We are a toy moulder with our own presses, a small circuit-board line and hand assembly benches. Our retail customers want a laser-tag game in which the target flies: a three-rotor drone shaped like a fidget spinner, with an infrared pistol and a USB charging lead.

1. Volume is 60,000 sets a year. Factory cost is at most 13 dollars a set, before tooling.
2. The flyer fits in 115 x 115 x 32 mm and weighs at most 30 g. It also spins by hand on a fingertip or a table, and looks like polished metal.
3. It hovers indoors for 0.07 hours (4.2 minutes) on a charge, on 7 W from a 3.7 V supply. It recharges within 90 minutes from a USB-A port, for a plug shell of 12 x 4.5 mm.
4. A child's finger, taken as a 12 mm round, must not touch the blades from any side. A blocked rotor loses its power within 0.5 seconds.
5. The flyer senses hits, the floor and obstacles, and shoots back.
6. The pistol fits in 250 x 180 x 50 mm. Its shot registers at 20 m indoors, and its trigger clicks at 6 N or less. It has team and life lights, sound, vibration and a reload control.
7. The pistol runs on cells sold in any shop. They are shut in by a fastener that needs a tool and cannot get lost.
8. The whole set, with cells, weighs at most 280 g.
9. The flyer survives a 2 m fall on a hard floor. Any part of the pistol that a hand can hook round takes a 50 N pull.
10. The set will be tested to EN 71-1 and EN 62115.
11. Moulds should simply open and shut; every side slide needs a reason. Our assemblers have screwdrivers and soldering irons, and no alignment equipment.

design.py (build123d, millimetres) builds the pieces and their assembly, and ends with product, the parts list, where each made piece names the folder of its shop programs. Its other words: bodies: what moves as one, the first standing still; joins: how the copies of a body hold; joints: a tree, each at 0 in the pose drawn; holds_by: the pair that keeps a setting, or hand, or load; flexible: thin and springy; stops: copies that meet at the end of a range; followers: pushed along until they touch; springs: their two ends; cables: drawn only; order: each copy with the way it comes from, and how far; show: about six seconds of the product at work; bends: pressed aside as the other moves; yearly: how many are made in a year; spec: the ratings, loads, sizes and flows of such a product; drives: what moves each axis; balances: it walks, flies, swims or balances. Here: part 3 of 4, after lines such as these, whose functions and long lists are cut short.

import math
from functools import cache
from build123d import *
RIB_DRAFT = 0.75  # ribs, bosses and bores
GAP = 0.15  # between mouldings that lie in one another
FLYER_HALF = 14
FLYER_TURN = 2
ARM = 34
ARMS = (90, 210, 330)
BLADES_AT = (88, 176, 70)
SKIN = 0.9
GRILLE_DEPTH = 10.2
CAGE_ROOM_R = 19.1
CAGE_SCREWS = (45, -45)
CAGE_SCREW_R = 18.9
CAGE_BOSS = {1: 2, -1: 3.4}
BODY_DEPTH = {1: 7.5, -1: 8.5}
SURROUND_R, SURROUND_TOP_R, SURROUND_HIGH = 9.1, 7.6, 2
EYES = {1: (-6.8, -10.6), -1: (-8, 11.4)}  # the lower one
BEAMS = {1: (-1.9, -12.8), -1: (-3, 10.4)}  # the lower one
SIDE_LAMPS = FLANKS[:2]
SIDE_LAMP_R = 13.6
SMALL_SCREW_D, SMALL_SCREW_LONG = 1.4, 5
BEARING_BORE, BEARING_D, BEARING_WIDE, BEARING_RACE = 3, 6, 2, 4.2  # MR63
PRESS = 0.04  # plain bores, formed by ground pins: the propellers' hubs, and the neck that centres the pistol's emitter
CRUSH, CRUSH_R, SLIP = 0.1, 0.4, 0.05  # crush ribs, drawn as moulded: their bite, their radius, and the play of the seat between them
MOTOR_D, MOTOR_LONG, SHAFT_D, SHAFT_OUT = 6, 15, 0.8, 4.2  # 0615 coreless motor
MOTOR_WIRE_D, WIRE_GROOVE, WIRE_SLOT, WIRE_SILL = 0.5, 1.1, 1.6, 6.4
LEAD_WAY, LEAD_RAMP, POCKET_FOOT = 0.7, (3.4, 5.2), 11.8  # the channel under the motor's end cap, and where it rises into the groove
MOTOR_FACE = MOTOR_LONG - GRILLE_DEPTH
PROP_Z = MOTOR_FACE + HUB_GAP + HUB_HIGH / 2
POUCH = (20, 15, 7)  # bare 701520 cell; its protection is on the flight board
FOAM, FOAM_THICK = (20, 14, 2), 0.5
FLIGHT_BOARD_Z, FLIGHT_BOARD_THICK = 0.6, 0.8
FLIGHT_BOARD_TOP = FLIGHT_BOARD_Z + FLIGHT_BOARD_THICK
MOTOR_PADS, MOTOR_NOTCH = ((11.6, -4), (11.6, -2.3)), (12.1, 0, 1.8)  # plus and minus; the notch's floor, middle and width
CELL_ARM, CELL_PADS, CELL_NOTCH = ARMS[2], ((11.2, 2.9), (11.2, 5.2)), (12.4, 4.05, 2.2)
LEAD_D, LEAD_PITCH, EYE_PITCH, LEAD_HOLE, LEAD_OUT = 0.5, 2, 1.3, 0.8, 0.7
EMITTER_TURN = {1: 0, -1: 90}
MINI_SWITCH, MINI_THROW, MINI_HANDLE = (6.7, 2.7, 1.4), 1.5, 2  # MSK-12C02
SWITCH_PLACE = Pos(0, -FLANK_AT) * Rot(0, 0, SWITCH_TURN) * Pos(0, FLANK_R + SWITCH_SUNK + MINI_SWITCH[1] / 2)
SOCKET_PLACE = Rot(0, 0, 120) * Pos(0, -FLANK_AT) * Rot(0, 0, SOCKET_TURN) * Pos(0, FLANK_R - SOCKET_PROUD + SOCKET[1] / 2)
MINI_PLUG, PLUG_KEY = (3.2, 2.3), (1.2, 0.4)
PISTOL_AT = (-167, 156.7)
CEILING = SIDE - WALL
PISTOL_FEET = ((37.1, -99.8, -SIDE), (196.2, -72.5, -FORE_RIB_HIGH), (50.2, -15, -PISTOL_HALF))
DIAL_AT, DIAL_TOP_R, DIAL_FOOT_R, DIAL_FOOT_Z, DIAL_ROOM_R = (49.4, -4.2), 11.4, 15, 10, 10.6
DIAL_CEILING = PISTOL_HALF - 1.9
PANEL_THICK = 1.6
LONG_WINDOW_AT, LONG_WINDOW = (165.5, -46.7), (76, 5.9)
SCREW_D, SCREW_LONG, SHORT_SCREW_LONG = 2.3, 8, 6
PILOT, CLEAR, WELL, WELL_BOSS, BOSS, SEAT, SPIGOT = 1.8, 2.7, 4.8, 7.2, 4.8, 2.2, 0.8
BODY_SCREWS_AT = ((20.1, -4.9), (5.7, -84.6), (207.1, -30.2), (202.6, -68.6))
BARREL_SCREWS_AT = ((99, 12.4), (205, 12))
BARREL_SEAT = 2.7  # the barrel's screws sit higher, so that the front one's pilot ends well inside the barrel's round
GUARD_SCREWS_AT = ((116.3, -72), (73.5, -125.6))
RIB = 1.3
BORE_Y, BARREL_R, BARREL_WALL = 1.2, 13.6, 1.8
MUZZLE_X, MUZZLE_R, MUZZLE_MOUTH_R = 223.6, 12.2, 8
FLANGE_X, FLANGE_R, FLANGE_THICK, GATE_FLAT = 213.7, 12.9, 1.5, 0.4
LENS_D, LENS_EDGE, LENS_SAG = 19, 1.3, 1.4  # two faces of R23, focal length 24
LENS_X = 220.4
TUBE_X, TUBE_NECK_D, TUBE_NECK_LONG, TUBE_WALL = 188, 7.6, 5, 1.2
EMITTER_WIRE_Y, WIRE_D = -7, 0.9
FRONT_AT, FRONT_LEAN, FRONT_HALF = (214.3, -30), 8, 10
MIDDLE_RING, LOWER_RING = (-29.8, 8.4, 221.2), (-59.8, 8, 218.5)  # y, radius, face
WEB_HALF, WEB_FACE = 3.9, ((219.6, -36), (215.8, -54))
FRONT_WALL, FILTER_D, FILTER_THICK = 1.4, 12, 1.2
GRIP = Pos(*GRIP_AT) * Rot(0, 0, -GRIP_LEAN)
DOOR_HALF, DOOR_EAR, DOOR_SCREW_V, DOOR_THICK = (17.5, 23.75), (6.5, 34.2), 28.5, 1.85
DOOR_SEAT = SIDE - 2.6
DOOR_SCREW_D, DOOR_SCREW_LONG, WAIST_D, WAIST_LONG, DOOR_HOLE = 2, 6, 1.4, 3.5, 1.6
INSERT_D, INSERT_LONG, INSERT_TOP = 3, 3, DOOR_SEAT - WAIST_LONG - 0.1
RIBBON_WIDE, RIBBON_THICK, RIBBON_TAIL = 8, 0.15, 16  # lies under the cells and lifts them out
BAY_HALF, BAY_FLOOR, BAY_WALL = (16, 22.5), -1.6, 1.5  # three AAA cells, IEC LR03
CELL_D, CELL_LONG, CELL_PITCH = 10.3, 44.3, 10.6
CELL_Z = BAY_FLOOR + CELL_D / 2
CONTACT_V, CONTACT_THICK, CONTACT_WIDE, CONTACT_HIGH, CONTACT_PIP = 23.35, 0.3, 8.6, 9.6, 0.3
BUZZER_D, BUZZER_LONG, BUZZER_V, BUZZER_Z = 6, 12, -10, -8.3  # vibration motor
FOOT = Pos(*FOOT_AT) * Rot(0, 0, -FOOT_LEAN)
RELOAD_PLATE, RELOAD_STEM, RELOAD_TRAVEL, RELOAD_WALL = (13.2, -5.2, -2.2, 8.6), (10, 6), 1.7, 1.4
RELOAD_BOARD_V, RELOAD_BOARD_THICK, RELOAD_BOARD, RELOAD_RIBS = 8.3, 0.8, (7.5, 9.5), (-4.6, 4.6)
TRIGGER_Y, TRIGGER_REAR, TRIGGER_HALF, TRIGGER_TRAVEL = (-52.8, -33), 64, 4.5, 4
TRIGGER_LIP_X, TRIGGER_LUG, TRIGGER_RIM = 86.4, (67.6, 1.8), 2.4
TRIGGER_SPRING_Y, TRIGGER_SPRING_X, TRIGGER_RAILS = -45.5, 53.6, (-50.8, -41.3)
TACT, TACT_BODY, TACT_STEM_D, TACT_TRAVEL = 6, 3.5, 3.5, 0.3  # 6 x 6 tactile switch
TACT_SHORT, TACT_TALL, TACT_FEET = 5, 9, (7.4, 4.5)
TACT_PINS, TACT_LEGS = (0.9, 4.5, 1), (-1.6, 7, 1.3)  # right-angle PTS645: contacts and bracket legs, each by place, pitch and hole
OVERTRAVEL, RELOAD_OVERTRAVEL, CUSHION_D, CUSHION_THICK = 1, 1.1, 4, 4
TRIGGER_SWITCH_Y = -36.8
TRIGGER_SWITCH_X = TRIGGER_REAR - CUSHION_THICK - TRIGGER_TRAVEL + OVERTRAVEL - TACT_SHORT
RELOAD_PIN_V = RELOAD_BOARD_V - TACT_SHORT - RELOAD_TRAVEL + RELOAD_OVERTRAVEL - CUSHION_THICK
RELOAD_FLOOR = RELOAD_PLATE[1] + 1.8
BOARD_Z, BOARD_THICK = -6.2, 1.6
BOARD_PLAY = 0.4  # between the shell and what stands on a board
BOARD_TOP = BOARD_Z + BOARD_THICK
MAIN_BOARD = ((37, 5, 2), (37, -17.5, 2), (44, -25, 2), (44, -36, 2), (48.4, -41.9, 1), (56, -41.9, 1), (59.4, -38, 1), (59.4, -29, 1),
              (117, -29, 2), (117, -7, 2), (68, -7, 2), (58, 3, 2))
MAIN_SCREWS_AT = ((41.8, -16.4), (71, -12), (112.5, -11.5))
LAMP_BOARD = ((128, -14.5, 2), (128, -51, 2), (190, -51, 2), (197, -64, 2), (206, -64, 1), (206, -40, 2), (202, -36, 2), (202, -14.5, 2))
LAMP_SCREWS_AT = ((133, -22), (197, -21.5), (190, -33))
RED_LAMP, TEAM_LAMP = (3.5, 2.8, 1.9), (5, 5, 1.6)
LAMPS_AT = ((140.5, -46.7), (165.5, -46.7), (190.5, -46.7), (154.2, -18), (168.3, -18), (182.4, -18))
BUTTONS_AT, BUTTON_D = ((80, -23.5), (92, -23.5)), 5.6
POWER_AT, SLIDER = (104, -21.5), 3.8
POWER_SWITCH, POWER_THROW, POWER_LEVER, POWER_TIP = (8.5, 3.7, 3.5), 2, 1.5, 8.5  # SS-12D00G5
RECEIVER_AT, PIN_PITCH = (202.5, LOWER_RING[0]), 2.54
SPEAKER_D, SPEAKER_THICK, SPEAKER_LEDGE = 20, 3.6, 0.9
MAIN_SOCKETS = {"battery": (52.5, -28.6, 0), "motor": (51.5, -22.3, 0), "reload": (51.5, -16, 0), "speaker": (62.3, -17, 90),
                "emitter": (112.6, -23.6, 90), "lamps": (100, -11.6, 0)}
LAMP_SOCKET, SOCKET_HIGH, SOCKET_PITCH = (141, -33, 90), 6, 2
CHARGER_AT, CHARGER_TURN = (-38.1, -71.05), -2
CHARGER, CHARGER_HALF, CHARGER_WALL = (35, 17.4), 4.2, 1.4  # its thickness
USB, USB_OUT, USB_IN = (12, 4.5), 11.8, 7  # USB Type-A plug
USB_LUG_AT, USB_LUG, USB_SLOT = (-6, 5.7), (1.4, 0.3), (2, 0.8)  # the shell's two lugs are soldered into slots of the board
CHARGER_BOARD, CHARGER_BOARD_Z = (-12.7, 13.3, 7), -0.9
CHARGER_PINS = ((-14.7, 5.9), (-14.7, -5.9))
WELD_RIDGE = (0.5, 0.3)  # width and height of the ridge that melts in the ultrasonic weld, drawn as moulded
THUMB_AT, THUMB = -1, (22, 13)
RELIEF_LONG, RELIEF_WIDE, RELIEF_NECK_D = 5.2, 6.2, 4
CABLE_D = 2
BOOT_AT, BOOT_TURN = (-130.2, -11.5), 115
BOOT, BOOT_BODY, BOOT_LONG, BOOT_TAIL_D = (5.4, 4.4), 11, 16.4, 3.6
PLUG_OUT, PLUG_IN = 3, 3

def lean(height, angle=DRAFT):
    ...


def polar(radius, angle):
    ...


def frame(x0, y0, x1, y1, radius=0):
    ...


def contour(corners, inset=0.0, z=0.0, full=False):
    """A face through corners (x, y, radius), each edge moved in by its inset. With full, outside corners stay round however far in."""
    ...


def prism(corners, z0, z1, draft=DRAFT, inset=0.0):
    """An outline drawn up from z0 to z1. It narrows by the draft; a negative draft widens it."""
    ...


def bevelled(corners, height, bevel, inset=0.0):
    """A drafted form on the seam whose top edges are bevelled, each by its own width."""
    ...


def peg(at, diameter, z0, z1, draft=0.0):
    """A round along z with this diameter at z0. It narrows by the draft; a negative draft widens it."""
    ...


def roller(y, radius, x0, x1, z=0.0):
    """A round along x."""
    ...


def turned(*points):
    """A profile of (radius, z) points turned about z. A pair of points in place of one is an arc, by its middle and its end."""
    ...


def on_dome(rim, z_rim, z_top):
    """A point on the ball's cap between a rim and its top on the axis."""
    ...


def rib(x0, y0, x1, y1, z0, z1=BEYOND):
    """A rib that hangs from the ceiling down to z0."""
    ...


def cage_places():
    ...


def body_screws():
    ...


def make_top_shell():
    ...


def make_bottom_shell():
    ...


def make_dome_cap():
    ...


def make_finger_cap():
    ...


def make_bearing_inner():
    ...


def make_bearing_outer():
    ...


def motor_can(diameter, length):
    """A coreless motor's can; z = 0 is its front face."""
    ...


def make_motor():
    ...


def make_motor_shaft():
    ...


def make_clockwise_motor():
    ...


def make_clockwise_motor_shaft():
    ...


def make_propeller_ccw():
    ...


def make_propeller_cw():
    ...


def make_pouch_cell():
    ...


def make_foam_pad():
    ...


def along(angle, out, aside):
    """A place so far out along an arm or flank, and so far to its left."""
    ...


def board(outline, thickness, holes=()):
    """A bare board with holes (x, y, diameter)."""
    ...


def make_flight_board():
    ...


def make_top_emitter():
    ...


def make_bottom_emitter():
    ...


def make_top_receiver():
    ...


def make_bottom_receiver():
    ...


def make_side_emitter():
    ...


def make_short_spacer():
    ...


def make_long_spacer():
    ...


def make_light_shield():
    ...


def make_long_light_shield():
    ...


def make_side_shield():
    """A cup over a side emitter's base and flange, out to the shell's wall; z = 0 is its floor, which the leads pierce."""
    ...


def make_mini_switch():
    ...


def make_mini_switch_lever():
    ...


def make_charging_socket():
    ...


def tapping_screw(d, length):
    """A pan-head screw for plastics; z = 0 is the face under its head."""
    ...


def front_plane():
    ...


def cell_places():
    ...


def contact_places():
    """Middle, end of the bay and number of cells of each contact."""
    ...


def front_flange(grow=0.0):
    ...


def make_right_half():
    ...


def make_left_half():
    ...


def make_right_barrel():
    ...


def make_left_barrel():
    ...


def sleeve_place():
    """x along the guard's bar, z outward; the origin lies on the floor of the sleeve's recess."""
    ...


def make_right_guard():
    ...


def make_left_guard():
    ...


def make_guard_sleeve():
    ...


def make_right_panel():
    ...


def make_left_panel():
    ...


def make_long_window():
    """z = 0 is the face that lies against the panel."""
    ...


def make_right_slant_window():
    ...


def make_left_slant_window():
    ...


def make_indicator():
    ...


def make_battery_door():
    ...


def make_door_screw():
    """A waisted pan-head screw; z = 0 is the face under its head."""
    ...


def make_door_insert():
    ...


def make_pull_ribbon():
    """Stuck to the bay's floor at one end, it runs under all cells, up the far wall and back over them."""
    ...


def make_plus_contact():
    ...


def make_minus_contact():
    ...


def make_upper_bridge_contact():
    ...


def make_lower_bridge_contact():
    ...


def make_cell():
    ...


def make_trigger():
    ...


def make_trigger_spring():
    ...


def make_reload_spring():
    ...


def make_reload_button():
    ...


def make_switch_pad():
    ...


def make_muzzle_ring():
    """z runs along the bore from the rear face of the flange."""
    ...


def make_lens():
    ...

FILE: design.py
def make_lens_tube():
    """z runs along the bore from the emitter's flange."""
    flange, end = FLANGE_X - TUBE_X, LENS_X - LENS_EDGE / 2 - TUBE_X - 0.05
    neck, bore, mouth = TUBE_NECK_D / 2, 2.5 - PRESS / 2, MUZZLE_MOUTH_R
    rim, pilot, front = FLANGE_R - GATE_FLAT, MUZZLE_R - 1.55, flange + FLANGE_THICK
    outside = ((neck - 0.05, 0), (neck, TUBE_NECK_LONG), (mouth - 1.6 + TUBE_WALL, flange - 4), (mouth + TUBE_WALL - 0.3, flange), (rim, flange),
               (rim, front), (pilot, front), (pilot - 0.1, front + 0.7), (mouth + TUBE_WALL + 0.1, front + 0.7), (mouth + TUBE_WALL, end))
    inside = ((mouth, end), (mouth - 0.3, flange + 0.4), (mouth - 1.6, flange - 3.7), (bore, TUBE_NECK_LONG + 0.2), (bore, 0.3), (bore + 0.3, 0))
    return turned(*outside, *inside)


def make_emitter():
    with BuildPart() as part:
        add(turned((0, 0), (2.9, 0), (2.9, 1), (2.5, 1), (2.5, 6.1), (on_dome(2.5, 6.1, 8.6), (0, 8.6))))
        with GridLocations(PIN_PITCH, 0, 2, 1):
            Box(LEAD_D, LEAD_D, 4, align=(Align.CENTER, Align.CENTER, Align.MAX))
    return part.part


def front_round(y, radius, face, draft):
    """A ring's round, from behind the flange to its face, drafted along x."""
    rear = FRONT_AT[0] - 9
    return Pos(0, y, 0) * Rot(0, 90, 0) * peg((0, 0), 2 * radius + 2 * lean(FRONT_AT[0] - 3 - rear, draft), rear, face, draft)


def front_form(inset=0.0):
    (x0, y0), (x1, y1) = WEB_FACE
    half = WEB_HALF - inset - 0.1
    with BuildPart() as form:
        add([front_round(y, radius - inset - 0.05, face - inset, 0.7) for y, radius, face in (MIDDLE_RING, LOWER_RING)])
        with BuildPart(mode=Mode.PRIVATE) as web:
            add(Rot(0, 90, 0) * prism(frame(-half - 0.1, y1 - 2, half + 0.1, y0 + 2), FRONT_AT[0] - 9, MUZZLE_X, 0.7))
            split(bisect_by=Plane((x0 - inset, y0, 0), z_dir=(y0 - y1, x1 - x0, 0)), keep=Keep.BOTTOM)
        add(web.part)
    return form.part


def make_front_plate():
    with BuildPart() as plate:
        add(front_form())
        split(bisect_by=front_plane(), keep=Keep.TOP)
        faces = plate.faces().filter_by(Axis.X)
        fillet([face.outer_wire().edges()[0] for face in faces], 1)
        add(front_flange())
        add(front_form(FRONT_WALL), mode=Mode.SUBTRACT)
        add(roller(LOWER_RING[0], FILTER_D / 2 - 1.2, LOWER_RING[2] - 3, LOWER_RING[2]), mode=Mode.SUBTRACT)
        add(roller(MIDDLE_RING[0], MIDDLE_RING[1] - 3, MIDDLE_RING[2] - 0.4, MIDDLE_RING[2]), mode=Mode.SUBTRACT)
    return plate.part


def make_filter_window():
    with BuildPart() as part:
        add(peg((0, 0), FILTER_D, -FILTER_THICK, 0))
        add(peg((0, 0), FILTER_D - 2.4 - 2 * GAP, 0, 0.8))
    return part.part


def tact_body():
    """A 6 x 6 tactile switch standing on z = 0."""
    with BuildPart() as part:
        Box(TACT, TACT, TACT_BODY, align=(Align.CENTER, Align.CENTER, Align.MIN))
        add(peg((0, 0), TACT_STEM_D + 0.08, 1, TACT_BODY), mode=Mode.SUBTRACT)
        add(peg((0, 0), TACT_STEM_D + 1, 1, 1.8 + TACT_TRAVEL), mode=Mode.SUBTRACT)
    return part.part


def tact_plunger(height):
    foot, stem = 1 + TACT_TRAVEL, TACT_STEM_D / 2
    return turned((0, foot), (stem + 0.4, foot), (stem + 0.4, foot + 0.8), (stem, foot + 0.8), (stem, height - 0.3), (stem - 0.3, height),
                  (0, height))


def make_tact_switch():
    with BuildPart() as part:
        add(tact_body())
        with GridLocations(*TACT_FEET, 2, 2):
            Box(1.6, 0.7, 0.3, align=(Align.CENTER, Align.CENTER, Align.MIN))
    return part.part


def make_angled_switch():
    """The same switch in a bracket that stands it on edge; x points down to the board."""
    with BuildPart() as part:
        add(tact_body())
        with Locations((TACT / 2, 0, 0)):
            Box(-BOARD_TOP - TACT / 2, TACT, TACT_BODY, align=(Align.MIN, Align.CENTER, Align.MIN))
        rear, apart, _ = TACT_LEGS
        with Locations([(-BOARD_TOP, way * (apart / 2 - 0.15), rear - 0.5) for way in (1, -1)]):
            Box(TACT, 0.7, TACT_BODY - rear, align=(Align.MAX, Align.CENTER, Align.MIN))
        for z, pitch, hole in (TACT_PINS, TACT_LEGS):
            with Locations([(-BOARD_TOP, way * pitch / 2, z) for way in (1, -1)]):
                Box(BOARD_THICK + 1, 0.4, hole - 0.4, align=(Align.MIN, Align.CENTER, Align.CENTER))
    return part.part


def make_short_plunger():
    return tact_plunger(TACT_SHORT)


def make_tall_plunger():
    return tact_plunger(TACT_TALL)


def make_button_cap():
    """z = 0 is the tip of the plunger that it sits on; its flange keeps it in the shell."""
    bore, rim, flange = TACT_STEM_D / 2 + 2 * SLIP, BUTTON_D / 2, CEILING + BOARD_Z - TACT_TALL - BOARD_PLAY
    foot = flange - 1.2
    return turned((bore + 0.5, foot), (rim + 1.2, foot), (rim + 1.2, flange), (rim + 0.03, flange), (rim - 0.02, 1.4),
                  (on_dome(rim - 0.02, 1.4, 2), (0, 2)), (0, 0), (bore, 0), (bore, foot + 0.5))


def make_power_switch():
    long, wide, high = POWER_SWITCH
    with BuildPart() as part:
        Box(long, wide, high, align=(Align.CENTER, Align.CENTER, Align.MIN))
        with Locations((0, 0, 1.2)):
            Box(POWER_LEVER + POWER_THROW, POWER_LEVER + 0.06, high, align=(Align.CENTER, Align.CENTER, Align.MIN), mode=Mode.SUBTRACT)
            Box(POWER_LEVER + POWER_THROW + 2, POWER_LEVER + 1.06, 1.06, align=(Align.CENTER, Align.CENTER, Align.MIN), mode=Mode.SUBTRACT)
        with GridLocations(2.5, 0, 3, 1):
            Box(0.6, 0.4, BOARD_THICK + 1, align=(Align.CENTER, Align.CENTER, Align.MAX))
    return part.part


def make_power_lever():
    with BuildPart() as part:
        with Locations((0, 0, 1.23)):
            Box(POWER_LEVER, POWER_LEVER, POWER_TIP - 1.23, align=(Align.CENTER, Align.CENTER, Align.MIN))
            Box(POWER_LEVER + 1.9, POWER_LEVER + 1, 1, align=(Align.CENTER, Align.CENTER, Align.MIN))
    return part.part


def make_power_slider():
    """z = 0 is the tip of the lever that it sits on; its flange keeps it in the shell."""
    half, bore, flange = SLIDER / 2, POWER_LEVER / 2 + 2 * SLIP, CEILING + BOARD_Z - POWER_TIP - BOARD_PLAY
    long = half + POWER_THROW + 2 * BOARD_PLAY
    with BuildPart() as part:
        add(prism(frame(-long, -half - 1, long, half + 1, 0.8), flange - 1, flange, 0))
        add(prism(frame(-half, -half, half, half, 0.5), flange, 3, 0.6))
        socket = frame(-bore, -bore, bore, bore)
        add([prism(socket, flange - 1, 0, 0), prism(socket, flange - 1, flange - 0.5, 45, -0.5)], mode=Mode.SUBTRACT)
    return part.part


def make_speaker():
    rim = SPEAKER_D / 2
    return turned((0, -SPEAKER_THICK), (rim * 0.5, -SPEAKER_THICK), (rim * 0.5, -2.2), (rim, -1.6), (rim, 0), (rim - 1.2, 0), (rim * 0.4, -1),
                  (0, -0.6))


def make_vibration_motor():
    return motor_can(BUZZER_D, BUZZER_LONG)


def make_vibration_rotor():
    with BuildPart() as part:
        add(peg((0, 0), SHAFT_D, 2.05 - BUZZER_LONG, 4.8))
        with BuildSketch(Plane.XY.offset(0.6)):
            Circle(BUZZER_D / 2)
            Rectangle(BUZZER_D, BUZZER_D, align=(Align.MIN, Align.CENTER), mode=Mode.SUBTRACT)
            Circle(1)
        extrude(amount=4)
    return part.part


def receiver_pins():
    return [(RECEIVER_AT[0], RECEIVER_AT[1] + k * PIN_PITCH) for k in (-1, 0, 1)]


def make_receiver():
    """A 38 kHz receiver that looks along +x; z = 0 is the board's face."""
    with BuildPart() as part:
        with Locations((0, 0, 0.4)):
            Box(2.8, 5.8, 6.9, align=(Align.CENTER, Align.CENTER, Align.MIN))
        with Locations((1.4, 0, -BOARD_TOP)):
            Sphere(2, rotation=(0, 90, 0), arc_size1=0, align=None)
        with Locations((0, 0, 0.4)), GridLocations(0, PIN_PITCH, 1, 3):
            Box(0.4, 0.5, BOARD_THICK + 1.4, align=(Align.CENTER, Align.CENTER, Align.MAX))
    return part.part


def lamp(long, wide, high):
    """A surface-mounted lamp; z = 0 is the board's face."""
    with BuildPart() as part:
        Box(long, wide, high, align=(Align.CENTER, Align.CENTER, Align.MIN))
        add(peg((0, 0), wide - 0.6, high - 0.1, high), mode=Mode.SUBTRACT)
    return part.part


def make_red_lamp():
    return lamp(*RED_LAMP)


def make_team_lamp():
    return lamp(*TEAM_LAMP)


def trigger_switch_holes(x, pitch, hole):
    return [(TRIGGER_SWITCH_X + x, TRIGGER_SWITCH_Y + way * pitch / 2, hole) for way in (-1, 1)]


def power_switch_pins():
    return [(POWER_AT[0] + x, POWER_AT[1]) for x in (-2.5, 0, 2.5)]


def make_main_board():
    pins = trigger_switch_holes(*TACT_PINS) + trigger_switch_holes(*TACT_LEGS) + [(*at, 0.9) for at in power_switch_pins()]
    return board(contour(MAIN_BOARD), BOARD_THICK, [(*at, CLEAR) for at in MAIN_SCREWS_AT] + pins)


def make_lamp_board():
    return board(contour(LAMP_BOARD), BOARD_THICK, [(*at, CLEAR) for at in LAMP_SCREWS_AT] + [(*at, 0.9) for at in receiver_pins()])

def reload_board_outline():
    (long, high), tongue = RELOAD_BOARD, RELOAD_RIBS[1] - RIB / 2 - 0.25
    upper = ((long, high, 0.5), (tongue, high, 0), (tongue, high + 1.5, 0.5), (-tongue, high + 1.5, 0.5), (-tongue, high, 0), (-long, high, 0.5))
    return contour((*upper, *((-x, -y, radius) for x, y, radius in upper)))


def make_reload_board():
    return board(reload_board_outline(), RELOAD_BOARD_THICK)


# ---------------------------------------------------------------- Charging lead
def charger_form(inset=0.0):
    long, wide = (size / 2 for size in CHARGER)
    return bevelled([(*c, 0.7) for c in frame(-long, -wide, long, wide, 1.4)], CHARGER_HALF, 0.7, inset)


def charger_notches():
    long = CHARGER[0] / 2
    return [prism(frame(CHARGER_BOARD[1] - 0.5, -USB[0] / 2 - 0.2, long + 2, USB[0] / 2 + 0.2), 0, USB[1] / 2 + 0.05),
            roller(0, RELIEF_NECK_D / 2 + 0.05, -long - 2, 2 - long)]


def charger_half(side):
    """Both halves have the thumb dish, ribs that pinch the board, and two ribs across that clamp the plug's shell.
    The lower one has the pins and the weld's ridges."""
    face = CHARGER_BOARD_Z + FLIGHT_BOARD_THICK if side > 0 else -CHARGER_BOARD_Z
    with BuildPart() as half:
        add(charger_form())
        add(charger_form(CHARGER_WALL), mode=Mode.SUBTRACT)
        ceiling = CHARGER_HALF - CHARGER_WALL / 2
        stop, wall, heel = CHARGER_BOARD[1] + 0.2, (CHARGER[1] - CHARGER_WALL) / 2 - 0.2, CHARGER[0] / 2 - USB_IN + 0.3
        ribs = [rib(x, CHARGER_BOARD[2] - 0.8, x + 1, wall, face + 0.05, ceiling) for x in (-8, 7)]
        add(ribs + [mirror(one, about=Plane.XZ, mode=Mode.PRIVATE) for one in ribs])
        add([rib(stop, -wall, stop + 1.2, wall, 0, ceiling), rib(heel, -4, heel + 1.2, 4, (USB[1] / 2 if side > 0 else face) + 0.05, ceiling)])
        add([peg(at, 3.6, 0, ceiling, -RIB_DRAFT) for at in CHARGER_PINS])
        if side > 0:
            add([peg(at, 1.5, 0, 2) for at in CHARGER_PINS], mode=Mode.SUBTRACT)
        else:
            add([peg(at, 1.3, -1.6, 0, -2) for at in CHARGER_PINS])
            with BuildSketch(Plane.YZ):
                with GridLocations(CHARGER[1] - CHARGER_WALL, 0, 2, 1):
                    Polygon((-WELD_RIDGE[0] / 2, 0), (0, -WELD_RIDGE[1]), (WELD_RIDGE[0] / 2, 0), align=None)
            extrude(amount=CHARGER[0] / 2 - CHARGER_WALL, both=True)
        with BuildPart(mode=Mode.PRIVATE) as dish:
            with BuildSketch(Plane.XY.offset(CHARGER_HALF - 0.3)):
                with Locations((THUMB_AT, 0)):
                    SlotOverall(THUMB[0] - 2, THUMB[1] - 2)
            extrude(amount=0.4, taper=-72)
        add([dish.part, *charger_notches()], mode=Mode.SUBTRACT)
        if side < 0:
            mirror(about=Plane.XY, mode=Mode.REPLACE)
    return half.part


def make_charger_top():
    return charger_half(1)


def make_charger_bottom():
    return charger_half(-1)


def charger_board_outline():
    x0, x1, half = CHARGER_BOARD
    return contour(frame(x0, -half, x1, half, 0.8))


def usb_slots():
    return [(CHARGER[0] / 2 + USB_LUG_AT[0], way * USB_LUG_AT[1]) for way in (1, -1)]


def make_charger_board():
    with BuildPart() as part:
        add(board(charger_board_outline(), FLIGHT_BOARD_THICK))
        with BuildSketch():
            with Locations(usb_slots()):
                SlotOverall(*USB_SLOT)
        extrude(amount=FLIGHT_BOARD_THICK, mode=Mode.SUBTRACT)
    return part.part


def usb_pins():
    return (-3.5, -1, 1, 3.5)


def make_usb_plug():
    """x = 0 is the housing's front face."""
    (wide, high), seat = USB, CHARGER_BOARD_Z + FLIGHT_BOARD_THICK
    with BuildPart() as plug:
        with BuildSketch(Plane.YZ.offset(-USB_IN)):
            RectangleRounded(wide, high, 0.4)
        extrude(amount=USB_IN + USB_OUT)
        with Locations((USB_OUT, 0, 0.95)):
            Box(17.4, wide - 0.6, 2, mode=Mode.SUBTRACT)
        with Locations([(USB_OUT - 6.1, y, z) for y in (-3.05, 3.05) for z in (-high / 2, high / 2)]):
            Box(2, 2.5, 0.7, mode=Mode.SUBTRACT)
        with Locations([(-USB_IN, y, seat) for y in usb_pins()]):
            Box(2.8, 0.8, 0.3, align=(Align.MAX, Align.CENTER, Align.MIN))
        with Locations((CHARGER_BOARD[1] + 0.1 - CHARGER[0] / 2, 0, seat)):
            Box(USB_IN, wide, high, align=(Align.MAX, Align.CENTER, Align.MAX), mode=Mode.SUBTRACT)
        with Locations([(USB_LUG_AT[0], way * USB_LUG_AT[1], seat) for way in (1, -1)]):
            Box(*USB_LUG, FLIGHT_BOARD_THICK + 1, align=(Align.CENTER, Align.CENTER, Align.MAX))
    return plug.part


def make_strain_relief():
    """x = 0 is the housing's rear face; the ribs stand toward -x."""
    half = RELIEF_WIDE / 2
    with BuildPart() as part:
        add([prism(frame(x0, -half, x1, half, 0.4), 0, 2.4)
             for x0, x1 in ((-1.7, -0.1), (-RELIEF_LONG, -2.6), (CHARGER_WALL + 0.15, CHARGER_WALL + 1.35))])
        mirror(about=Plane.XY)
        add(roller(0, RELIEF_NECK_D / 2, 0.5 - RELIEF_LONG, CHARGER_WALL + 1))
        add(roller(0, CABLE_D / 2, -RELIEF_LONG, CHARGER_WALL + 2), mode=Mode.SUBTRACT)
    return part.part


def make_plug_boot():
    """z = 0 is the face that the plug stands out of; the cable leaves toward +z."""
    wide, high = (size / 2 for size in BOOT)
    plug = [size / 2 for size in MINI_PLUG]
    with BuildPart() as boot:
        add(prism(frame(-wide, -high, wide, high, 1), 0, BOOT_BODY, 0.7))
        add(turned((0, BOOT_BODY), (high - 0.2, BOOT_BODY), (BOOT_TAIL_D / 2 + 0.1, BOOT_BODY + 1.4), (BOOT_TAIL_D / 2, BOOT_LONG), (0, BOOT_LONG)))
        add([prism(frame(-plug[0], -plug[1], plug[0], plug[1]), 0, PLUG_IN, 0), peg((0, 0), CABLE_D, PLUG_IN, BOOT_LONG)], mode=Mode.SUBTRACT)
    return boot.part


def plug_body():
    with BuildPart() as plug:
        with Locations((0, 0, -PLUG_OUT)):
            Box(*MINI_PLUG, PLUG_OUT + PLUG_IN, align=(Align.CENTER, Align.CENTER, Align.MIN))
        with Locations((0, MINI_PLUG[1] / 2, -PLUG_OUT)):
            Box(*PLUG_KEY, PLUG_OUT, align=(Align.CENTER, Align.MIN, Align.MIN))
    return plug.part


def make_charging_plug():
    with BuildPart() as plug:
        add(plug_body())
        with Locations((0, 0, -PLUG_OUT)):
            with GridLocations(1.25, 0, 2, 1):
                Box(0.5, 0.7, 2.4, align=(Align.CENTER, Align.CENTER, Align.MIN), mode=Mode.SUBTRACT)
    return plug.part


def resting_on(*feet):
    a, b, c = (Vector(foot) for foot in feet)
    up = (b - a).cross(c - a).normalized()
    return Plane(up * up.dot(a), x_dir=Vector(1, 0, 0) - up * up.X, z_dir=up).location.inverse()


FLYER = Pos(0, 0, FLYER_HALF) * Rot(0, 0, FLYER_TURN)
PISTOL = Pos(*PISTOL_AT) * resting_on(*PISTOL_FEET)
LEAD = Pos(*CHARGER_AT, CHARGER_HALF) * Rot(0, 0, CHARGER_TURN)
PLUG = Location(Plane((*BOOT_AT, BOOT[1]), x_dir=(*polar(1, BOOT_TURN - 90), 0), z_dir=(*polar(1, BOOT_TURN + 180), 0)))
FLIP, ALONG_X, ALONG_Y, AGAINST_Y = Rot(180, 0, 0), Rot(0, 90, 0), Rot(-90, 0, 0), Rot(90, 0, 0)

ROTORS = [FLYER * Pos(*polar(ARM, angle)) for angle in ARMS]
TOP_BEARING = FLYER * Pos(0, 0, BODY_DEPTH[1] + SURROUND_HIGH - BEARING_WIDE)
BOTTOM_BEARING = FLYER * Pos(0, 0, -BODY_DEPTH[-1] - SURROUND_HIGH)
FLOOR_Z = SKIN - BODY_DEPTH[-1]
LOOK_UP = [FLYER * Pos(*at, FLIGHT_BOARD_TOP) for at in (EYES[1], BEAMS[1])]
LOOK_DOWN = [FLYER * Pos(*at, FLIGHT_BOARD_Z) * Rot(0, 0, turn) * FLIP for at, turn in ((EYES[-1], 0), (BEAMS[-1], EMITTER_TURN[-1]))]
LOOK_OUT = [FLYER * Rot(0, 0, angle) * Pos(SIDE_LAMP_R, 0, FLIGHT_BOARD_TOP + LEAD_D / 2) * ALONG_X for angle in SIDE_LAMPS]
CAGE_SEATS = [FLYER * place * Pos(*polar(CAGE_SCREW_R, angle), CAGE_BOSS[1]) for place in cage_places() for angle in CAGE_SCREWS]
FLYER_SWITCH = FLYER * SWITCH_PLACE * Pos(0, 0, FLIGHT_BOARD_Z)
BAY, BUTT = PISTOL * GRIP, PISTOL * FOOT
TRIGGER_SWITCH = PISTOL * Pos(TRIGGER_SWITCH_X, TRIGGER_SWITCH_Y) * ALONG_X
RELOAD_SWITCH = BUTT * Pos(0, RELOAD_BOARD_V) * AGAINST_Y
BUTTONS = [PISTOL * Pos(*at, BOARD_Z) * FLIP for at in BUTTONS_AT]
POWER = PISTOL * Pos(*POWER_AT, BOARD_Z) * FLIP
RED_LAMPS = [PISTOL * Pos(*at, BOARD_TOP) for at in LAMPS_AT] + [PISTOL * Pos(*at, BOARD_Z) * FLIP for at in LAMPS_AT]
BUZZER = BAY * Pos(0, BUZZER_V + BUZZER_LONG, BUZZER_Z) * ALONG_Y
CONTACTS = [BAY * Pos(u, end * CONTACT_V, BAY_FLOOR) * Rot(0, 0, 90 + 90 * end) for u, end, _ in contact_places()]
CELL_BASE = CELL_LONG + CONTACT_PIP - CONTACT_V


def on_bore(x):
    return PISTOL * Pos(x, BORE_Y) * ALONG_X


if __name__ == "__main__":
    motor, shaft, ccw = make_motor(), make_motor_shaft(), make_propeller_ccw()
    inner, outer, shield, side_emitter = make_bearing_inner(), make_bearing_outer(), make_side_shield(), make_side_emitter()
    small_screw = tapping_screw(SMALL_SCREW_D, SMALL_SCREW_LONG)
    long_screw, short_screw = tapping_screw(SCREW_D, SCREW_LONG), tapping_screw(SCREW_D, SHORT_SCREW_LONG)
    long_window, cell, tact, button_cap = make_long_window(), make_cell(), make_tact_switch(), make_button_cap()
    short_plunger, tall_plunger, switch_pad = make_short_plunger(), make_tall_plunger(), make_switch_pad()
    red_lamp = make_red_lamp()
    assembly = Compound(children=[
        BOTTOM_BEARING * FLIP * make_finger_cap(),  # Finger cap-1
        FLYER * make_bottom_shell(),  # Bottom shell-1
        FLYER * make_top_shell(),  # Top shell-1
        TOP_BEARING * Pos(0, 0, BEARING_WIDE) * make_dome_cap(),  # Dome cap-1
        *[place * inner for place in (BOTTOM_BEARING, TOP_BEARING)],  # Bearing inner ring
        *[place * outer for place in (BOTTOM_BEARING, TOP_BEARING)],  # Bearing outer ring
        *[place * Pos(0, 0, MOTOR_FACE) * motor for place in ROTORS[:2]],  # Motor
        *[place * Pos(0, 0, MOTOR_FACE) * shaft for place in ROTORS[:2]],  # Motor shaft
        ROTORS[2] * Pos(0, 0, MOTOR_FACE) * make_clockwise_motor(),  # Clockwise motor-1
        ROTORS[2] * Pos(0, 0, MOTOR_FACE) * make_clockwise_motor_shaft(),  # Clockwise motor shaft-1
        *[ROTORS[k] * Pos(0, 0, PROP_Z) * Rot(0, 0, BLADES_AT[k]) * ccw for k in (0, 1)],  # Propeller CCW
        ROTORS[2] * Pos(0, 0, PROP_Z) * Rot(0, 0, BLADES_AT[2]) * make_propeller_cw(),  # Propeller CW-1
        FLYER * Pos(0, 0, FLOOR_Z) * make_foam_pad(),  # Foam pad-1
        FLYER * Pos(0, 0, FLOOR_Z + FOAM_THICK) * make_pouch_cell(),  # Pouch cell-1
        FLYER * Pos(0, 0, FLIGHT_BOARD_Z) * make_flight_board(),  # Flight board-1
        LOOK_UP[0] * make_top_receiver(),  # Top receiver-1
        LOOK_UP[1] * make_top_emitter(),  # Top emitter-1
        LOOK_DOWN[0] * make_bottom_receiver(),  # Bottom receiver-1
        LOOK_DOWN[1] * make_bottom_emitter(),  # Bottom emitter-1
        LOOK_UP[0] * make_short_spacer(),  # Short spacer-1
        LOOK_DOWN[0] * make_long_spacer(),  # Long spacer-1
        LOOK_UP[1] * make_light_shield(),  # Light shield-1
        LOOK_DOWN[1] * make_long_light_shield(),  # Long light shield-1
        *[place * shield for place in LOOK_OUT],  # Side shield
        *[place * side_emitter for place in LOOK_OUT],  # Side emitter
        FLYER_SWITCH * make_mini_switch(),  # Flyer switch-1
        FLYER_SWITCH * Pos(MINI_THROW / 2, 0) * make_mini_switch_lever(),  # Flyer switch lever-1
        FLYER * SOCKET_PLACE * Pos(0, 0, FLIGHT_BOARD_Z) * make_charging_socket(),  # Charging socket-1
        *[FLYER * Pos(*at, FLIGHT_BOARD_Z - 1) * FLIP * small_screw for at in body_screws()],  # Flyer screw
        *[place * small_screw for place in CAGE_SEATS],  # Flyer screw

        PISTOL * make_left_half(),  # Left half-1
        PISTOL * make_right_half(),  # Right half-1
        PISTOL * make_left_barrel(),  # Left barrel-1
        PISTOL * make_right_barrel(),  # Right barrel-1
        PISTOL * make_left_guard(),  # Left guard-1
        PISTOL * make_right_guard(),  # Right guard-1
        PISTOL * sleeve_place() * make_guard_sleeve(),  # Guard sleeve-1
        PISTOL * make_left_panel(),  # Left panel-1
        PISTOL * make_right_panel(),  # Right panel-1
        *[PISTOL * Pos(*LONG_WINDOW_AT) * turn * Pos(0, 0, CEILING - PANEL_THICK) * long_window for turn in (FLIP, Location())],  # Long window
        PISTOL * make_left_slant_window(),  # Left slant window-1
        PISTOL * make_right_slant_window(),  # Right slant window-1
        PISTOL * Pos(*DIAL_AT, DIAL_CEILING) * make_indicator(),  # Indicator-1
        PISTOL * Pos(*DIAL_AT, SPEAKER_LEDGE - DIAL_CEILING) * FLIP * make_speaker(),  # Speaker-1
        on_bore(FLANGE_X + FLANGE_THICK) * make_muzzle_ring(),  # Muzzle ring-1
        on_bore(LENS_X) * make_lens(),  # Lens-1
        on_bore(TUBE_X) * make_lens_tube(),  # Lens tube-1
        on_bore(TUBE_X - 1) * make_emitter(),  # Pistol emitter-1
        PISTOL * make_front_plate(),  # Front plate-1
        PISTOL * Pos(LOWER_RING[2] - FRONT_WALL, LOWER_RING[0]) * ALONG_X * make_filter_window(),  # Filter window-1
        PISTOL * make_trigger(),  # Trigger-1
        PISTOL * Pos(TRIGGER_SPRING_X, TRIGGER_SPRING_Y) * ALONG_X * make_trigger_spring(),  # Trigger spring-1
        BUTT * make_reload_button(),  # Reload button-1
        BUTT * Pos(0, RELOAD_FLOOR) * ALONG_Y * make_reload_spring(),  # Reload spring-1
        PISTOL * Pos(TRIGGER_REAR - CUSHION_THICK, TRIGGER_SWITCH_Y) * ALONG_X * switch_pad,  # Switch pad-1
        BUTT * Pos(0, RELOAD_PIN_V) * ALONG_Y * switch_pad,  # Switch pad-2
        PISTOL * Pos(0, 0, BOARD_Z) * make_main_board(),  # Main board-1
        PISTOL * Pos(0, 0, BOARD_Z) * make_lamp_board(),  # Lamp board-1
        RELOAD_SWITCH * Pos(0, 0, -RELOAD_BOARD_THICK) * make_reload_board(),  # Reload board-1
        PISTOL * Pos(*RECEIVER_AT, BOARD_TOP) * make_receiver(),  # Pistol receiver-1
        *[place * red_lamp for place in RED_LAMPS],  # Red lamp
        PISTOL * Pos(*DIAL_AT, BOARD_TOP) * make_team_lamp(),  # Team lamp-1
        TRIGGER_SWITCH * make_angled_switch(),  # Trigger switch-1
        TRIGGER_SWITCH * short_plunger,  # Trigger plunger-1
        RELOAD_SWITCH * tact,  # Reload switch-1
        RELOAD_SWITCH * short_plunger,  # Reload plunger-1
        *[place * tact for place in BUTTONS],  # Button switch
        *[place * tall_plunger for place in BUTTONS],  # Button plunger
        *[place * Pos(0, 0, TACT_TALL) * button_cap for place in BUTTONS],  # Button cap
        POWER * make_power_switch(),  # Power switch-1
        POWER * Pos(POWER_THROW / 2, 0) * make_power_lever(),  # Power lever-1
        POWER * Pos(POWER_THROW / 2, 0, POWER_TIP) * make_power_slider(),  # Power slider-1
        BUZZER * make_vibration_motor(),  # Vibration motor-1
        BUZZER * make_vibration_rotor(),  # Vibration rotor-1
        CONTACTS[0] * make_plus_contact(),  # Plus contact-1
        CONTACTS[1] * make_upper_bridge_contact(),  # Upper bridge contact-1
        CONTACTS[2] * make_lower_bridge_contact(),  # Lower bridge contact-1
        CONTACTS[3] * make_minus_contact(),  # Minus contact-1
        *[BAY * Pos(u, -way * CELL_BASE, CELL_Z) * Rot(-90 * way, 0, 0) * cell for u, way in zip(cell_places(), (1, -1, 1))],  # AAA cell
        PISTOL * make_battery_door(),  # Battery door-1
        *[PISTOL * Pos(*at, SEAT) * long_screw for at in BODY_SCREWS_AT],  # Body screw
        *[PISTOL * Pos(*at, BARREL_SEAT) * short_screw for at in BARREL_SCREWS_AT],  # Short screw
        *[PISTOL * Pos(*at, SEAT) * short_screw for at in GUARD_SCREWS_AT],  # Short screw
        BAY * Pos(0, DOOR_SCREW_V, DOOR_SEAT) * make_door_screw(),  # Door screw-1
        BAY * Pos(0, DOOR_SCREW_V, INSERT_TOP) * make_door_insert(),  # Door insert-1
        BAY * make_pull_ribbon(),  # Pull ribbon-1
        *[PISTOL * Pos(*at, BOARD_TOP) * long_screw for at in MAIN_SCREWS_AT + LAMP_SCREWS_AT],  # Board screw

        LEAD * make_charger_bottom(),  # Charger bottom-1
        LEAD * make_charger_top(),  # Charger top-1
        LEAD * Pos(0, 0, CHARGER_BOARD_Z) * make_charger_board(),  # Charger board-1
        LEAD * Pos(CHARGER[0] / 2, 0) * make_usb_plug(),  # USB plug-1
        LEAD * Pos(-CHARGER[0] / 2, 0) * make_strain_relief(),  # Strain relief-1
        PLUG * make_plug_boot(),  # Plug boot-1
        PLUG * make_charging_plug(),  # Charging plug-1
    ])


# ---------------------------------------------------------------- Product
def point(place, *at):
    return [round(v, 3) for v in (place * Pos(*at)).position]


def heading(place, *way):
    return [round(v, 4) for v in (place * Pos(*way)).position - place.position]


def copies(name, first, last=0):
    return [f"{name}-{k}" for k in range(first if last else 1, (last or first) + 1)]


def made(name, material, finish, **more):
    return {name: {"folder": name.lower().replace(" ", "_"), "material": material, "finish": finish, **more}}


def bought(name, finish, material, grams):
    return {"bought": name, "finish": finish, "material": material, "grams": grams}


def put(names, way=(0, 0, 1), travel=40, **more):
    return {"put": [names] if isinstance(names, str) else list(names), "from": list(way), "travel": travel, **more}


def fit(names, way=(0, 0, 1), travel=40, place=PISTOL, **more):
    """A step in the pistol's own directions."""
    return put(names, heading(place, *way), travel, **more)


def slide(name, place, way, travel, **more):
    return {"name": name, "type": "slide", "on": "base", "moves": name, "at": point(place, 0, 0, 0), "axis": heading(place, *way),
            "range": [0, travel], **more}


def cable(diameter, finish, body, place, *points):
    """A cable through points of a frame, heading at each the way that its neighbours lie."""
    spots = [Vector(point(place, *at)) for at in points]
    ways = [((spot - before).normalized() if k else Vector()) + ((after - spot).normalized() if k < len(spots) - 1 else Vector())
            for k, (before, spot, after) in enumerate(zip([spots[0], *spots], spots, [*spots[1:], spots[-1]]))]
    return {"d": diameter, "finish": finish, "through": [[body, list(spot), [round(v, 3) for v in way.normalized()]]
                                                         for spot, way in zip(spots, ways)]}


def in_grip(*at):
    return point(GRIP, *at)


def socket_pin(socket, pin, rise=0.0):
    """A place over a socket's pin; pins count from its middle."""
    x, y, angle = socket
    return point(Pos(x, y, BOARD_TOP + SOCKET_HIGH + rise) * Rot(0, 0, angle), pin * SOCKET_PITCH, 0, 0)


def wire(colour, socket, pin, *points):
    """A wire in the pistol that ends in a plug on the main board."""
    return cable(WIRE_D, f"{colour} rubber", "base", PISTOL, *points, *(socket_pin(MAIN_SOCKETS[socket], pin, rise) for rise in (3, 0)))


def wire_pair(colour, socket, apart, *points):
    return [wire(finish, socket, pin, *(Vector(at) + Vector(apart) * pin for at in points)) for pin, finish in ((-0.5, colour), (0.5, "black"))]


def ribbon_core(pin):
    x, y, z = socket_pin(MAIN_SOCKETS["lamps"], pin, 8)
    return wire("grey", "lamps", pin, socket_pin(LAMP_SOCKET, pin), socket_pin(LAMP_SOCKET, pin, 3),
                (LAMP_SOCKET[0] - 8, LAMP_SOCKET[1] + 1.6 * pin, z),
                (x + 15 - pin, y - 15 + 1.2 * pin, z), (x + 2, y - 7 + 0.4 * pin, z))


def motor_lead(arm, way, pad, colour):
    """From the end cap, along the bar's groove, through the cage wall and up through the board's notch to its pad."""
    aside, lying = way * (MOTOR_WIRE_D / 2 + 0.01), GRILLE_DEPTH - MOTOR_WIRE_D / 2 - 0.05
    under, rising, over = lying + LEAD_WAY, MOTOR_NOTCH[0] + 0.45, FLIGHT_BOARD_TOP + (1.9 if way > 0 else 1.2)
    return cable(MOTOR_WIRE_D, colour, "flyer", FLYER * Rot(0, 0, arm), (ARM - 0.8, aside, -GRILLE_DEPTH), (ARM - 1.8, aside, -under),
                 (ARM - LEAD_RAMP[0] + 0.2, aside, -under), (ARM - LEAD_RAMP[1] - 0.6, aside, 0.1 - lying), (ARM - 13, aside, 0.2 - lying),
                 (ARM - 16.6, aside, 2 - GRILLE_DEPTH), (ARM - CAGE_ROOM_R - 0.9, aside, 1 - WIRE_SILL), (rising, aside, -2.4),
                 (rising, aside, FLIGHT_BOARD_TOP), (rising - 0.3, aside - 0.9, over), (*pad, FLIGHT_BOARD_TOP))


def cell_lead(way, pad, colour):
    """From the cell's sealed end, in a slack bow, up through the board's notch to its pad."""
    notch = along(CELL_ARM, CELL_NOTCH[0] + 0.45, CELL_NOTCH[1] + way * 0.45)
    y = way * 0.8 - 2
    return cable(0.8, colour, "flyer", FLYER, (POUCH[0] / 2, y, -5.4), (POUCH[0] / 2 + 1.6, y - 0.4, -4.6), (*notch, -2.4), (*notch, -0.8),
                 (*notch, FLIGHT_BOARD_TOP + 0.4), (*along(CELL_ARM, pad[0] + 0.7, pad[1]), FLIGHT_BOARD_TOP + 1.6),
                 (*along(CELL_ARM, *pad), FLIGHT_BOARD_TOP))


WHITE, GREY, BLUE, YELLOW, RED = "#f1f1ee plastic", "#7f7974 plastic", "#3aa6cc plastic", "#f1dc22 plastic", "#7c1c1a plastic"
UP, DOWN, FORWARD, BACKWARD = (0, 0, 1), (0, 0, -1), (1, 0, 0), (-1, 0, 0)
MOTOR = "coreless DC motor 0615, 3.7 V, 19000 rpm a volt, 0.8 ohm, 1.1 A with its propeller, counter-clockwise, white plus and black minus lead"
CLOCKWISE_MOTOR = "coreless DC motor 0615, 3.7 V, 19000 rpm a volt, 0.8 ohm, 1.1 A with its propeller, clockwise, red plus and blue minus lead"
POUCH_CELL = "lithium polymer battery 701520, 3.7 V 0.15 Ah, 30 C, with leads"
BEARING = "ball bearing MR63, 3 x 6 x 2"
MINI = "slide switch MSK-12C02, 2 mm handle"
SLIDE_SWITCH = "slide switch SS-12D00G5, 0.5 A"
BUZZ = "vibration motor 0612, 3 V, with eccentric weight"
ROTOR_NAMES = [f"rotor {k}" for k in (1, 2, 3)]
MOTORS, MOTOR_SHAFTS = [*copies("Motor", 2), "Clockwise motor-1"], [*copies("Motor shaft", 2), "Clockwise motor shaft-1"]
MOTOR_LEADS = [("#d8d8d8 rubber", "black rubber")] * 2 + [("red rubber", "blue rubber")]  # plus, minus
PROPELLERS = ["Propeller CCW-1", "Propeller CCW-2", "Propeller CW-1"]
FLYER_OPTICS = ["Top receiver-1", "Top emitter-1", "Bottom receiver-1", "Bottom emitter-1", *copies("Side emitter", 2)]
CONTACT_NAMES = ["Plus contact-1", "Upper bridge contact-1", "Lower bridge contact-1", "Minus contact-1"]
PISTOL_MOVING = {
    "trigger": ["Trigger-1", "Switch pad-1"], "trigger switch": ["Trigger plunger-1"],
    "reload": ["Reload button-1", "Switch pad-2"], "reload switch": ["Reload plunger-1"],
    "team button": ["Button plunger-1", "Button cap-1"], "mode button": ["Button plunger-2", "Button cap-2"],
    "power": ["Power lever-1", "Power slider-1"], "vibration": ["Vibration rotor-1"]}
PISTOL_FIXED = [
    *(f"{name}-1" for name in (
        "Left half", "Right half", "Left barrel", "Right barrel", "Left guard", "Right guard", "Guard sleeve", "Left panel", "Right panel",
        "Left slant window", "Right slant window", "Indicator", "Speaker", "Muzzle ring", "Lens", "Lens tube", "Pistol emitter", "Front plate",
        "Filter window", "Trigger spring", "Reload spring", "Main board", "Lamp board", "Reload board", "Pistol receiver", "Trigger switch",
        "Reload switch", "Power switch", "Vibration motor", "Battery door", "Door screw", "Door insert", "Pull ribbon")),
    *CONTACT_NAMES, *copies("Long window", 2), *copies("Button switch", 2), *copies("AAA cell", 3),
    "Team lamp-1", *copies("Red lamp", 12),
    *copies("Body screw", 4), *copies("Board screw", 6), *copies("Short screw", 4)]
LEAD_COPIES = ["Charger bottom-1", "Charger top-1", "Charger board-1", "USB plug-1", "Strain relief-1", "Plug boot-1", "Charging plug-1"]

product = {
    "name": "Tri-rotor spinner drone, a flying toy, with infrared pistol and USB charging lead",
    "yearly": 60000,
    "pieces": {
        **made("Top shell", "ABS", "chrome"), **made("Bottom shell", "ABS", "chrome"),
        **made("Dome cap", "ABS", "chrome"), **made("Finger cap", "ABS", "chrome"),
        **made("Propeller CCW", "PP", "#d9d9d6 plastic"), **made("Propeller CW", "PP", "#d9d9d6 plastic"),
        **made("Light shield", "TPE", "black rubber"), **made("Long light shield", "TPE", "black rubber"),
        **made("Side shield", "TPE", "black rubber"), **made("Foam pad", "foam", "black foam"),
        **made("Flight board", "FR4", "green plastic"),
        "Bearing inner ring": bought(BEARING, "steel", "bearing steel 100Cr6", 0.08),
        "Bearing outer ring": bought(BEARING, "steel", "bearing steel 100Cr6", 0.15),
        "Motor": bought(MOTOR, "blackened steel", "steel", 1.73),
        "Motor shaft": bought(MOTOR, "steel", "steel", 0.07),
        "Clockwise motor": bought(CLOCKWISE_MOTOR, "blackened steel", "steel", 1.73),
        "Clockwise motor shaft": bought(CLOCKWISE_MOTOR, "steel", "steel", 0.07),
        "Short spacer": bought("LED spacer 4.8 x 3.3 x 2", "black plastic", "PA6", 0.02),
        "Long spacer": bought("LED spacer 4.8 x 3.3 x 4", "black plastic", "PA6", 0.04),
        "Pouch cell": bought(POUCH_CELL, "aluminium", "aluminium", 4),
        "Top receiver": bought("infrared receiver 38 kHz, round 5 mm", "black plastic", "epoxy", 0.14),
        "Bottom receiver": bought("infrared receiver 38 kHz, round 5 mm, long leads", "black plastic", "epoxy", 0.15),
        "Top emitter": bought("infrared LED 3 mm, 940 nm, 1.3 V 0.015 W", "#4a4644 plastic", "epoxy", 0.06),
        "Bottom emitter": bought("infrared LED 3 mm, 940 nm, 1.3 V 0.015 W, long leads", "#4a4644 plastic", "epoxy", 0.07),
        "Side emitter": bought("infrared LED 3 mm, 940 nm, 1.3 V 0.03 W, clear", "clear", "epoxy", 0.06),
        "Flyer switch": bought(MINI, "steel", "steel", 0.08),
        "Flyer switch lever": bought(MINI, "black plastic", "PA6", 0.01),
        "Charging socket": bought("keyed socket Molex 53048-0210, through-hole, 2 poles at 1.25 mm, 1 A", "white plastic", "PA6", 0.08),
        "Flyer screw": {"bought": f"TAPPING {SMALL_SCREW_D}x{SMALL_SCREW_LONG}"},

        **made("Left half", "ABS", WHITE), **made("Right half", "ABS", WHITE), **made("Battery door", "ABS", WHITE),
        **made("Guard sleeve", "ABS", WHITE),
        **made("Left barrel", "ABS", GREY), **made("Right barrel", "ABS", GREY), **made("Left guard", "ABS", GREY),
        **made("Right guard", "ABS", GREY),
        **made("Left panel", "ABS", GREY), **made("Right panel", "ABS", GREY), **made("Trigger", "ABS", GREY),
        **made("Button cap", "ABS", GREY), **made("Power slider", "ABS", GREY), **made("Switch pad", "rubber", "black rubber"),
        **made("Muzzle ring", "ABS", BLUE), **made("Front plate", "ABS", BLUE), **made("Reload button", "ABS", BLUE),
        **made("Long window", "PC", RED), **made("Left slant window", "PC", RED), **made("Right slant window", "PC", RED),
        **made("Indicator", "PC", "#bfc1c9 plastic"), **made("Filter window", "PC", "#2a1214 plastic"),
        **made("Lens", "acrylic", "clear"), **made("Lens tube", "ABS", "black plastic"),
        **made("Trigger spring", "stainless steel 304", "stainless steel"), **made("Reload spring", "stainless steel 304", "stainless steel"),
        **made("Main board", "FR4", "green plastic"), **made("Lamp board", "FR4", "green plastic"), **made("Reload board", "FR4", "green plastic"),
        "Speaker": bought("speaker 20 mm, 32 ohm 0.5 W", "black plastic", "ABS", 2.2),
        "Pistol emitter": bought("infrared LED 5 mm, 940 nm, 1.4 V 0.13 W", "clear", "epoxy", 0.3),
        "Pistol receiver": bought("infrared receiver TSOP38238, 38 kHz", "black plastic", "epoxy", 0.3),
        "Red lamp": bought("red LED 3.5 x 2.8, surface mount, 2 V 0.01 W", "white plastic", "PA6", 0.03),
        "Team lamp": bought("three-colour LED 5 x 5, surface mount, 3.2 V 0.03 W", "white plastic", "PA6", 0.06),
        "Trigger switch": bought("tactile switch 6 x 6 x 5, right angle", "black plastic", "PA6", 0.3),
        "Trigger plunger": bought("tactile switch 6 x 6 x 5, right angle", "black plastic", "PA6", 0.05),
        "Reload switch": bought("tactile switch 6 x 6 x 5", "black plastic", "PA6", 0.2),
        "Reload plunger": bought("tactile switch 6 x 6 x 5", "black plastic", "PA6", 0.05),
        "Button switch": bought("tactile switch 6 x 6 x 9", "black plastic", "PA6", 0.2),
        "Button plunger": bought("tactile switch 6 x 6 x 9", "black plastic", "PA6", 0.1),
        "Power switch": bought(SLIDE_SWITCH, "steel", "steel", 0.4),
        "Power lever": bought(SLIDE_SWITCH, "black plastic", "PA6", 0.05),
        "Vibration motor": bought(BUZZ, "steel", "steel", 1.2),
        "Vibration rotor": bought(BUZZ, "brass", "brass", 0.55),
        "Plus contact": bought("AAA battery contact, plus, with solder tag", "nickel", "spring steel", 0.25),
        "Minus contact": bought("AAA battery spring contact, minus, with solder tag", "nickel", "spring steel", 0.35),
        "Upper bridge contact": bought("AAA dual battery spring contact, left hand", "nickel", "spring steel", 0.6),
        "Lower bridge contact": bought("AAA dual battery spring contact, right hand", "nickel", "spring steel", 0.6),
        "AAA cell": {"bought": "CELL AAA", "grams": 11.5},
        "Body screw": {"bought": f"TAPPING {SCREW_D}x{SCREW_LONG}", "finish": "blackened steel"},
        "Board screw": {"bought": f"TAPPING {SCREW_D}x{SCREW_LONG}", "finish": "blackened steel"},
        "Short screw": {"bought": f"TAPPING {SCREW_D}x{SHORT_SCREW_LONG}", "finish": "blackened steel"},
        "Door screw": {**bought(f"captive pan head screw M{DOOR_SCREW_D}x{DOOR_SCREW_LONG}, waisted", "blackened steel", "steel", 0.2),
                       "threads": [{"male": True, "d": DOOR_SCREW_D, "pitch": 0.4, "from": [0, 0, -WAIST_LONG], "to": [0, 0, -DOOR_SCREW_LONG]}]},
        "Door insert": {"bought": f"INSERT M{DOOR_SCREW_D}x{INSERT_LONG}"},
        "Pull ribbon": {**bought(f"polyester ribbon {RIBBON_WIDE} mm", "black fabric", "fabric", 0.05), "flexible": True},

        **made("Charger top", "ABS", YELLOW), **made("Charger bottom", "ABS", YELLOW), **made("Charger board", "FR4", "green plastic"),
        **made("Strain relief", "TPE", "#efc21c plastic"), **made("Plug boot", "TPE", YELLOW),
        "USB plug": bought("USB-A plug, board mount, with two shell lugs", "nickel", "steel", 1.8),
        "Charging plug": bought("keyed plug Molex 51021-0200, 2 poles at 1.25 mm, 1 A", "white plastic", "PA6", 0.06),
    },

    "bodies": {
        "base": ["Finger cap-1", "Bearing inner ring-1", *PISTOL_FIXED, *LEAD_COPIES],
        "flyer": ["Bottom shell-1", "Top shell-1", *copies("Bearing outer ring", 2), *MOTORS, "Foam pad-1", "Pouch cell-1",
                  "Flight board-1", *FLYER_OPTICS, "Light shield-1", "Long light shield-1", *copies("Side shield", 2), "Short spacer-1",
                  "Long spacer-1", "Flyer switch-1", "Charging socket-1", *copies("Flyer screw", 9)],
        "dome": ["Dome cap-1", "Bearing inner ring-2"],
        **{name: [MOTOR_SHAFTS[k], PROPELLERS[k]] for k, name in enumerate(ROTOR_NAMES)},
        "flyer switch": ["Flyer switch lever-1"],
        **PISTOL_MOVING,
    },
    "balances": True,  # the flyer flies
    "joins": [
        ["Finger cap-1", "Bearing inner ring-1", "press"], ["Dome cap-1", "Bearing inner ring-2", "press"],
        ["Bearing outer ring-1", "Bottom shell-1", "press"], ["Bearing outer ring-2", "Top shell-1", "press"],
        *[[name, "Bottom shell-1", "press"] for name in MOTORS],
        *[[name, shaft, "press"] for name, shaft in zip(PROPELLERS, MOTOR_SHAFTS)],
        ["Foam pad-1", "Bottom shell-1", "glue"], ["Pouch cell-1", "Foam pad-1", "glue"],
        *[[name, "Flight board-1", "solder"] for name in (*FLYER_OPTICS, "Flyer switch-1", "Charging socket-1")],
        ["Light shield-1", "Top emitter-1", "press"], ["Long light shield-1", "Bottom emitter-1", "press"],
        *[[shield, emitter, "press"] for shield, emitter in zip(copies("Side shield", 2), copies("Side emitter", 2))],
        ["Door insert-1", "Right half-1", "press"], ["Pull ribbon-1", "Right half-1", "glue"],
        ["Left panel-1", "Left half-1", "glue"], ["Right panel-1", "Right half-1", "glue"],
        ["Long window-1", "Left panel-1", "glue"], ["Long window-2", "Right panel-1", "glue"],
        ["Left slant window-1", "Left half-1", "glue"], ["Right slant window-1", "Right half-1", "glue"],
        ["Indicator-1", "Right half-1", "glue"], ["Speaker-1", "Left half-1", "glue"], ["Filter window-1", "Front plate-1", "glue"],
        ["Guard sleeve-1", "Left guard-1", "glue"], ["Guard sleeve-1", "Right guard-1", "glue"],
        ["Pistol emitter-1", "Lens tube-1", "press"], ["Vibration motor-1", "Left half-1", "glue"],
        *[[name, "Right half-1", "press"] for name in CONTACT_NAMES],
        *[[name, "Main board-1", "solder"] for name in ("Trigger switch-1", "Power switch-1", "Team lamp-1", *copies("Button switch", 2))],
        *[[name, "Lamp board-1", "solder"] for name in copies("Red lamp", 12)],
        ["Reload switch-1", "Reload board-1", "solder"], ["Pistol receiver-1", "Lamp board-1", "solder"],
        ["Switch pad-1", "Trigger-1", "glue"], ["Switch pad-2", "Reload button-1", "glue"],
        ["USB plug-1", "Charger board-1", "solder"], ["Charger top-1", "Charger bottom-1", "weld"], ["Plug boot-1", "Charging plug-1", "overmould"],
    ],
    "joints": [
        {"name": "body spin", "type": "hinge", "on": "base", "moves": "flyer", "at": point(BOTTOM_BEARING, 0, 0, BEARING_WIDE / 2), "axis": UP},
        {"name": "dome", "type": "hinge", "on": "flyer", "moves": "dome", "at": point(TOP_BEARING, 0, 0, BEARING_WIDE / 2), "axis": UP},
        *[{"name": name, "type": "hinge", "on": "flyer", "moves": name, "at": point(place, 0, 0, 0), "axis": UP}
          for name, place in zip(ROTOR_NAMES, ROTORS)],
        {**slide("flyer switch", FLYER_SWITCH * Pos(0, -0.8, -MINI_SWITCH[2] / 2), BACKWARD, MINI_THROW), "on": "flyer",
         "holds_by": ["Flyer switch-1", "Flyer switch lever-1"]},
        slide("trigger", PISTOL * Pos(TRIGGER_LUG[0], sum(TRIGGER_Y) / 2), BACKWARD, TRIGGER_TRAVEL),
        slide("trigger switch", TRIGGER_SWITCH * Pos(0, 0, TACT_BODY), DOWN, TACT_TRAVEL),
        slide("reload", BUTT, (0, 1, 0), RELOAD_TRAVEL),
        slide("reload switch", RELOAD_SWITCH * Pos(0, 0, TACT_BODY), DOWN, TACT_TRAVEL),
        *[slide(name, place * Pos(0, 0, TACT_BODY), DOWN, TACT_TRAVEL) for name, place in zip(("team button", "mode button"), BUTTONS)],
        slide("power", POWER * Pos(0, 0, 2), BACKWARD, POWER_THROW, holds_by=["Power switch-1", "Power lever-1"]),
        {"name": "vibration", "type": "hinge", "on": "base", "moves": "vibration", "at": point(BUZZER, 0, 0, 0), "axis": heading(BUZZER, *UP)},
    ],
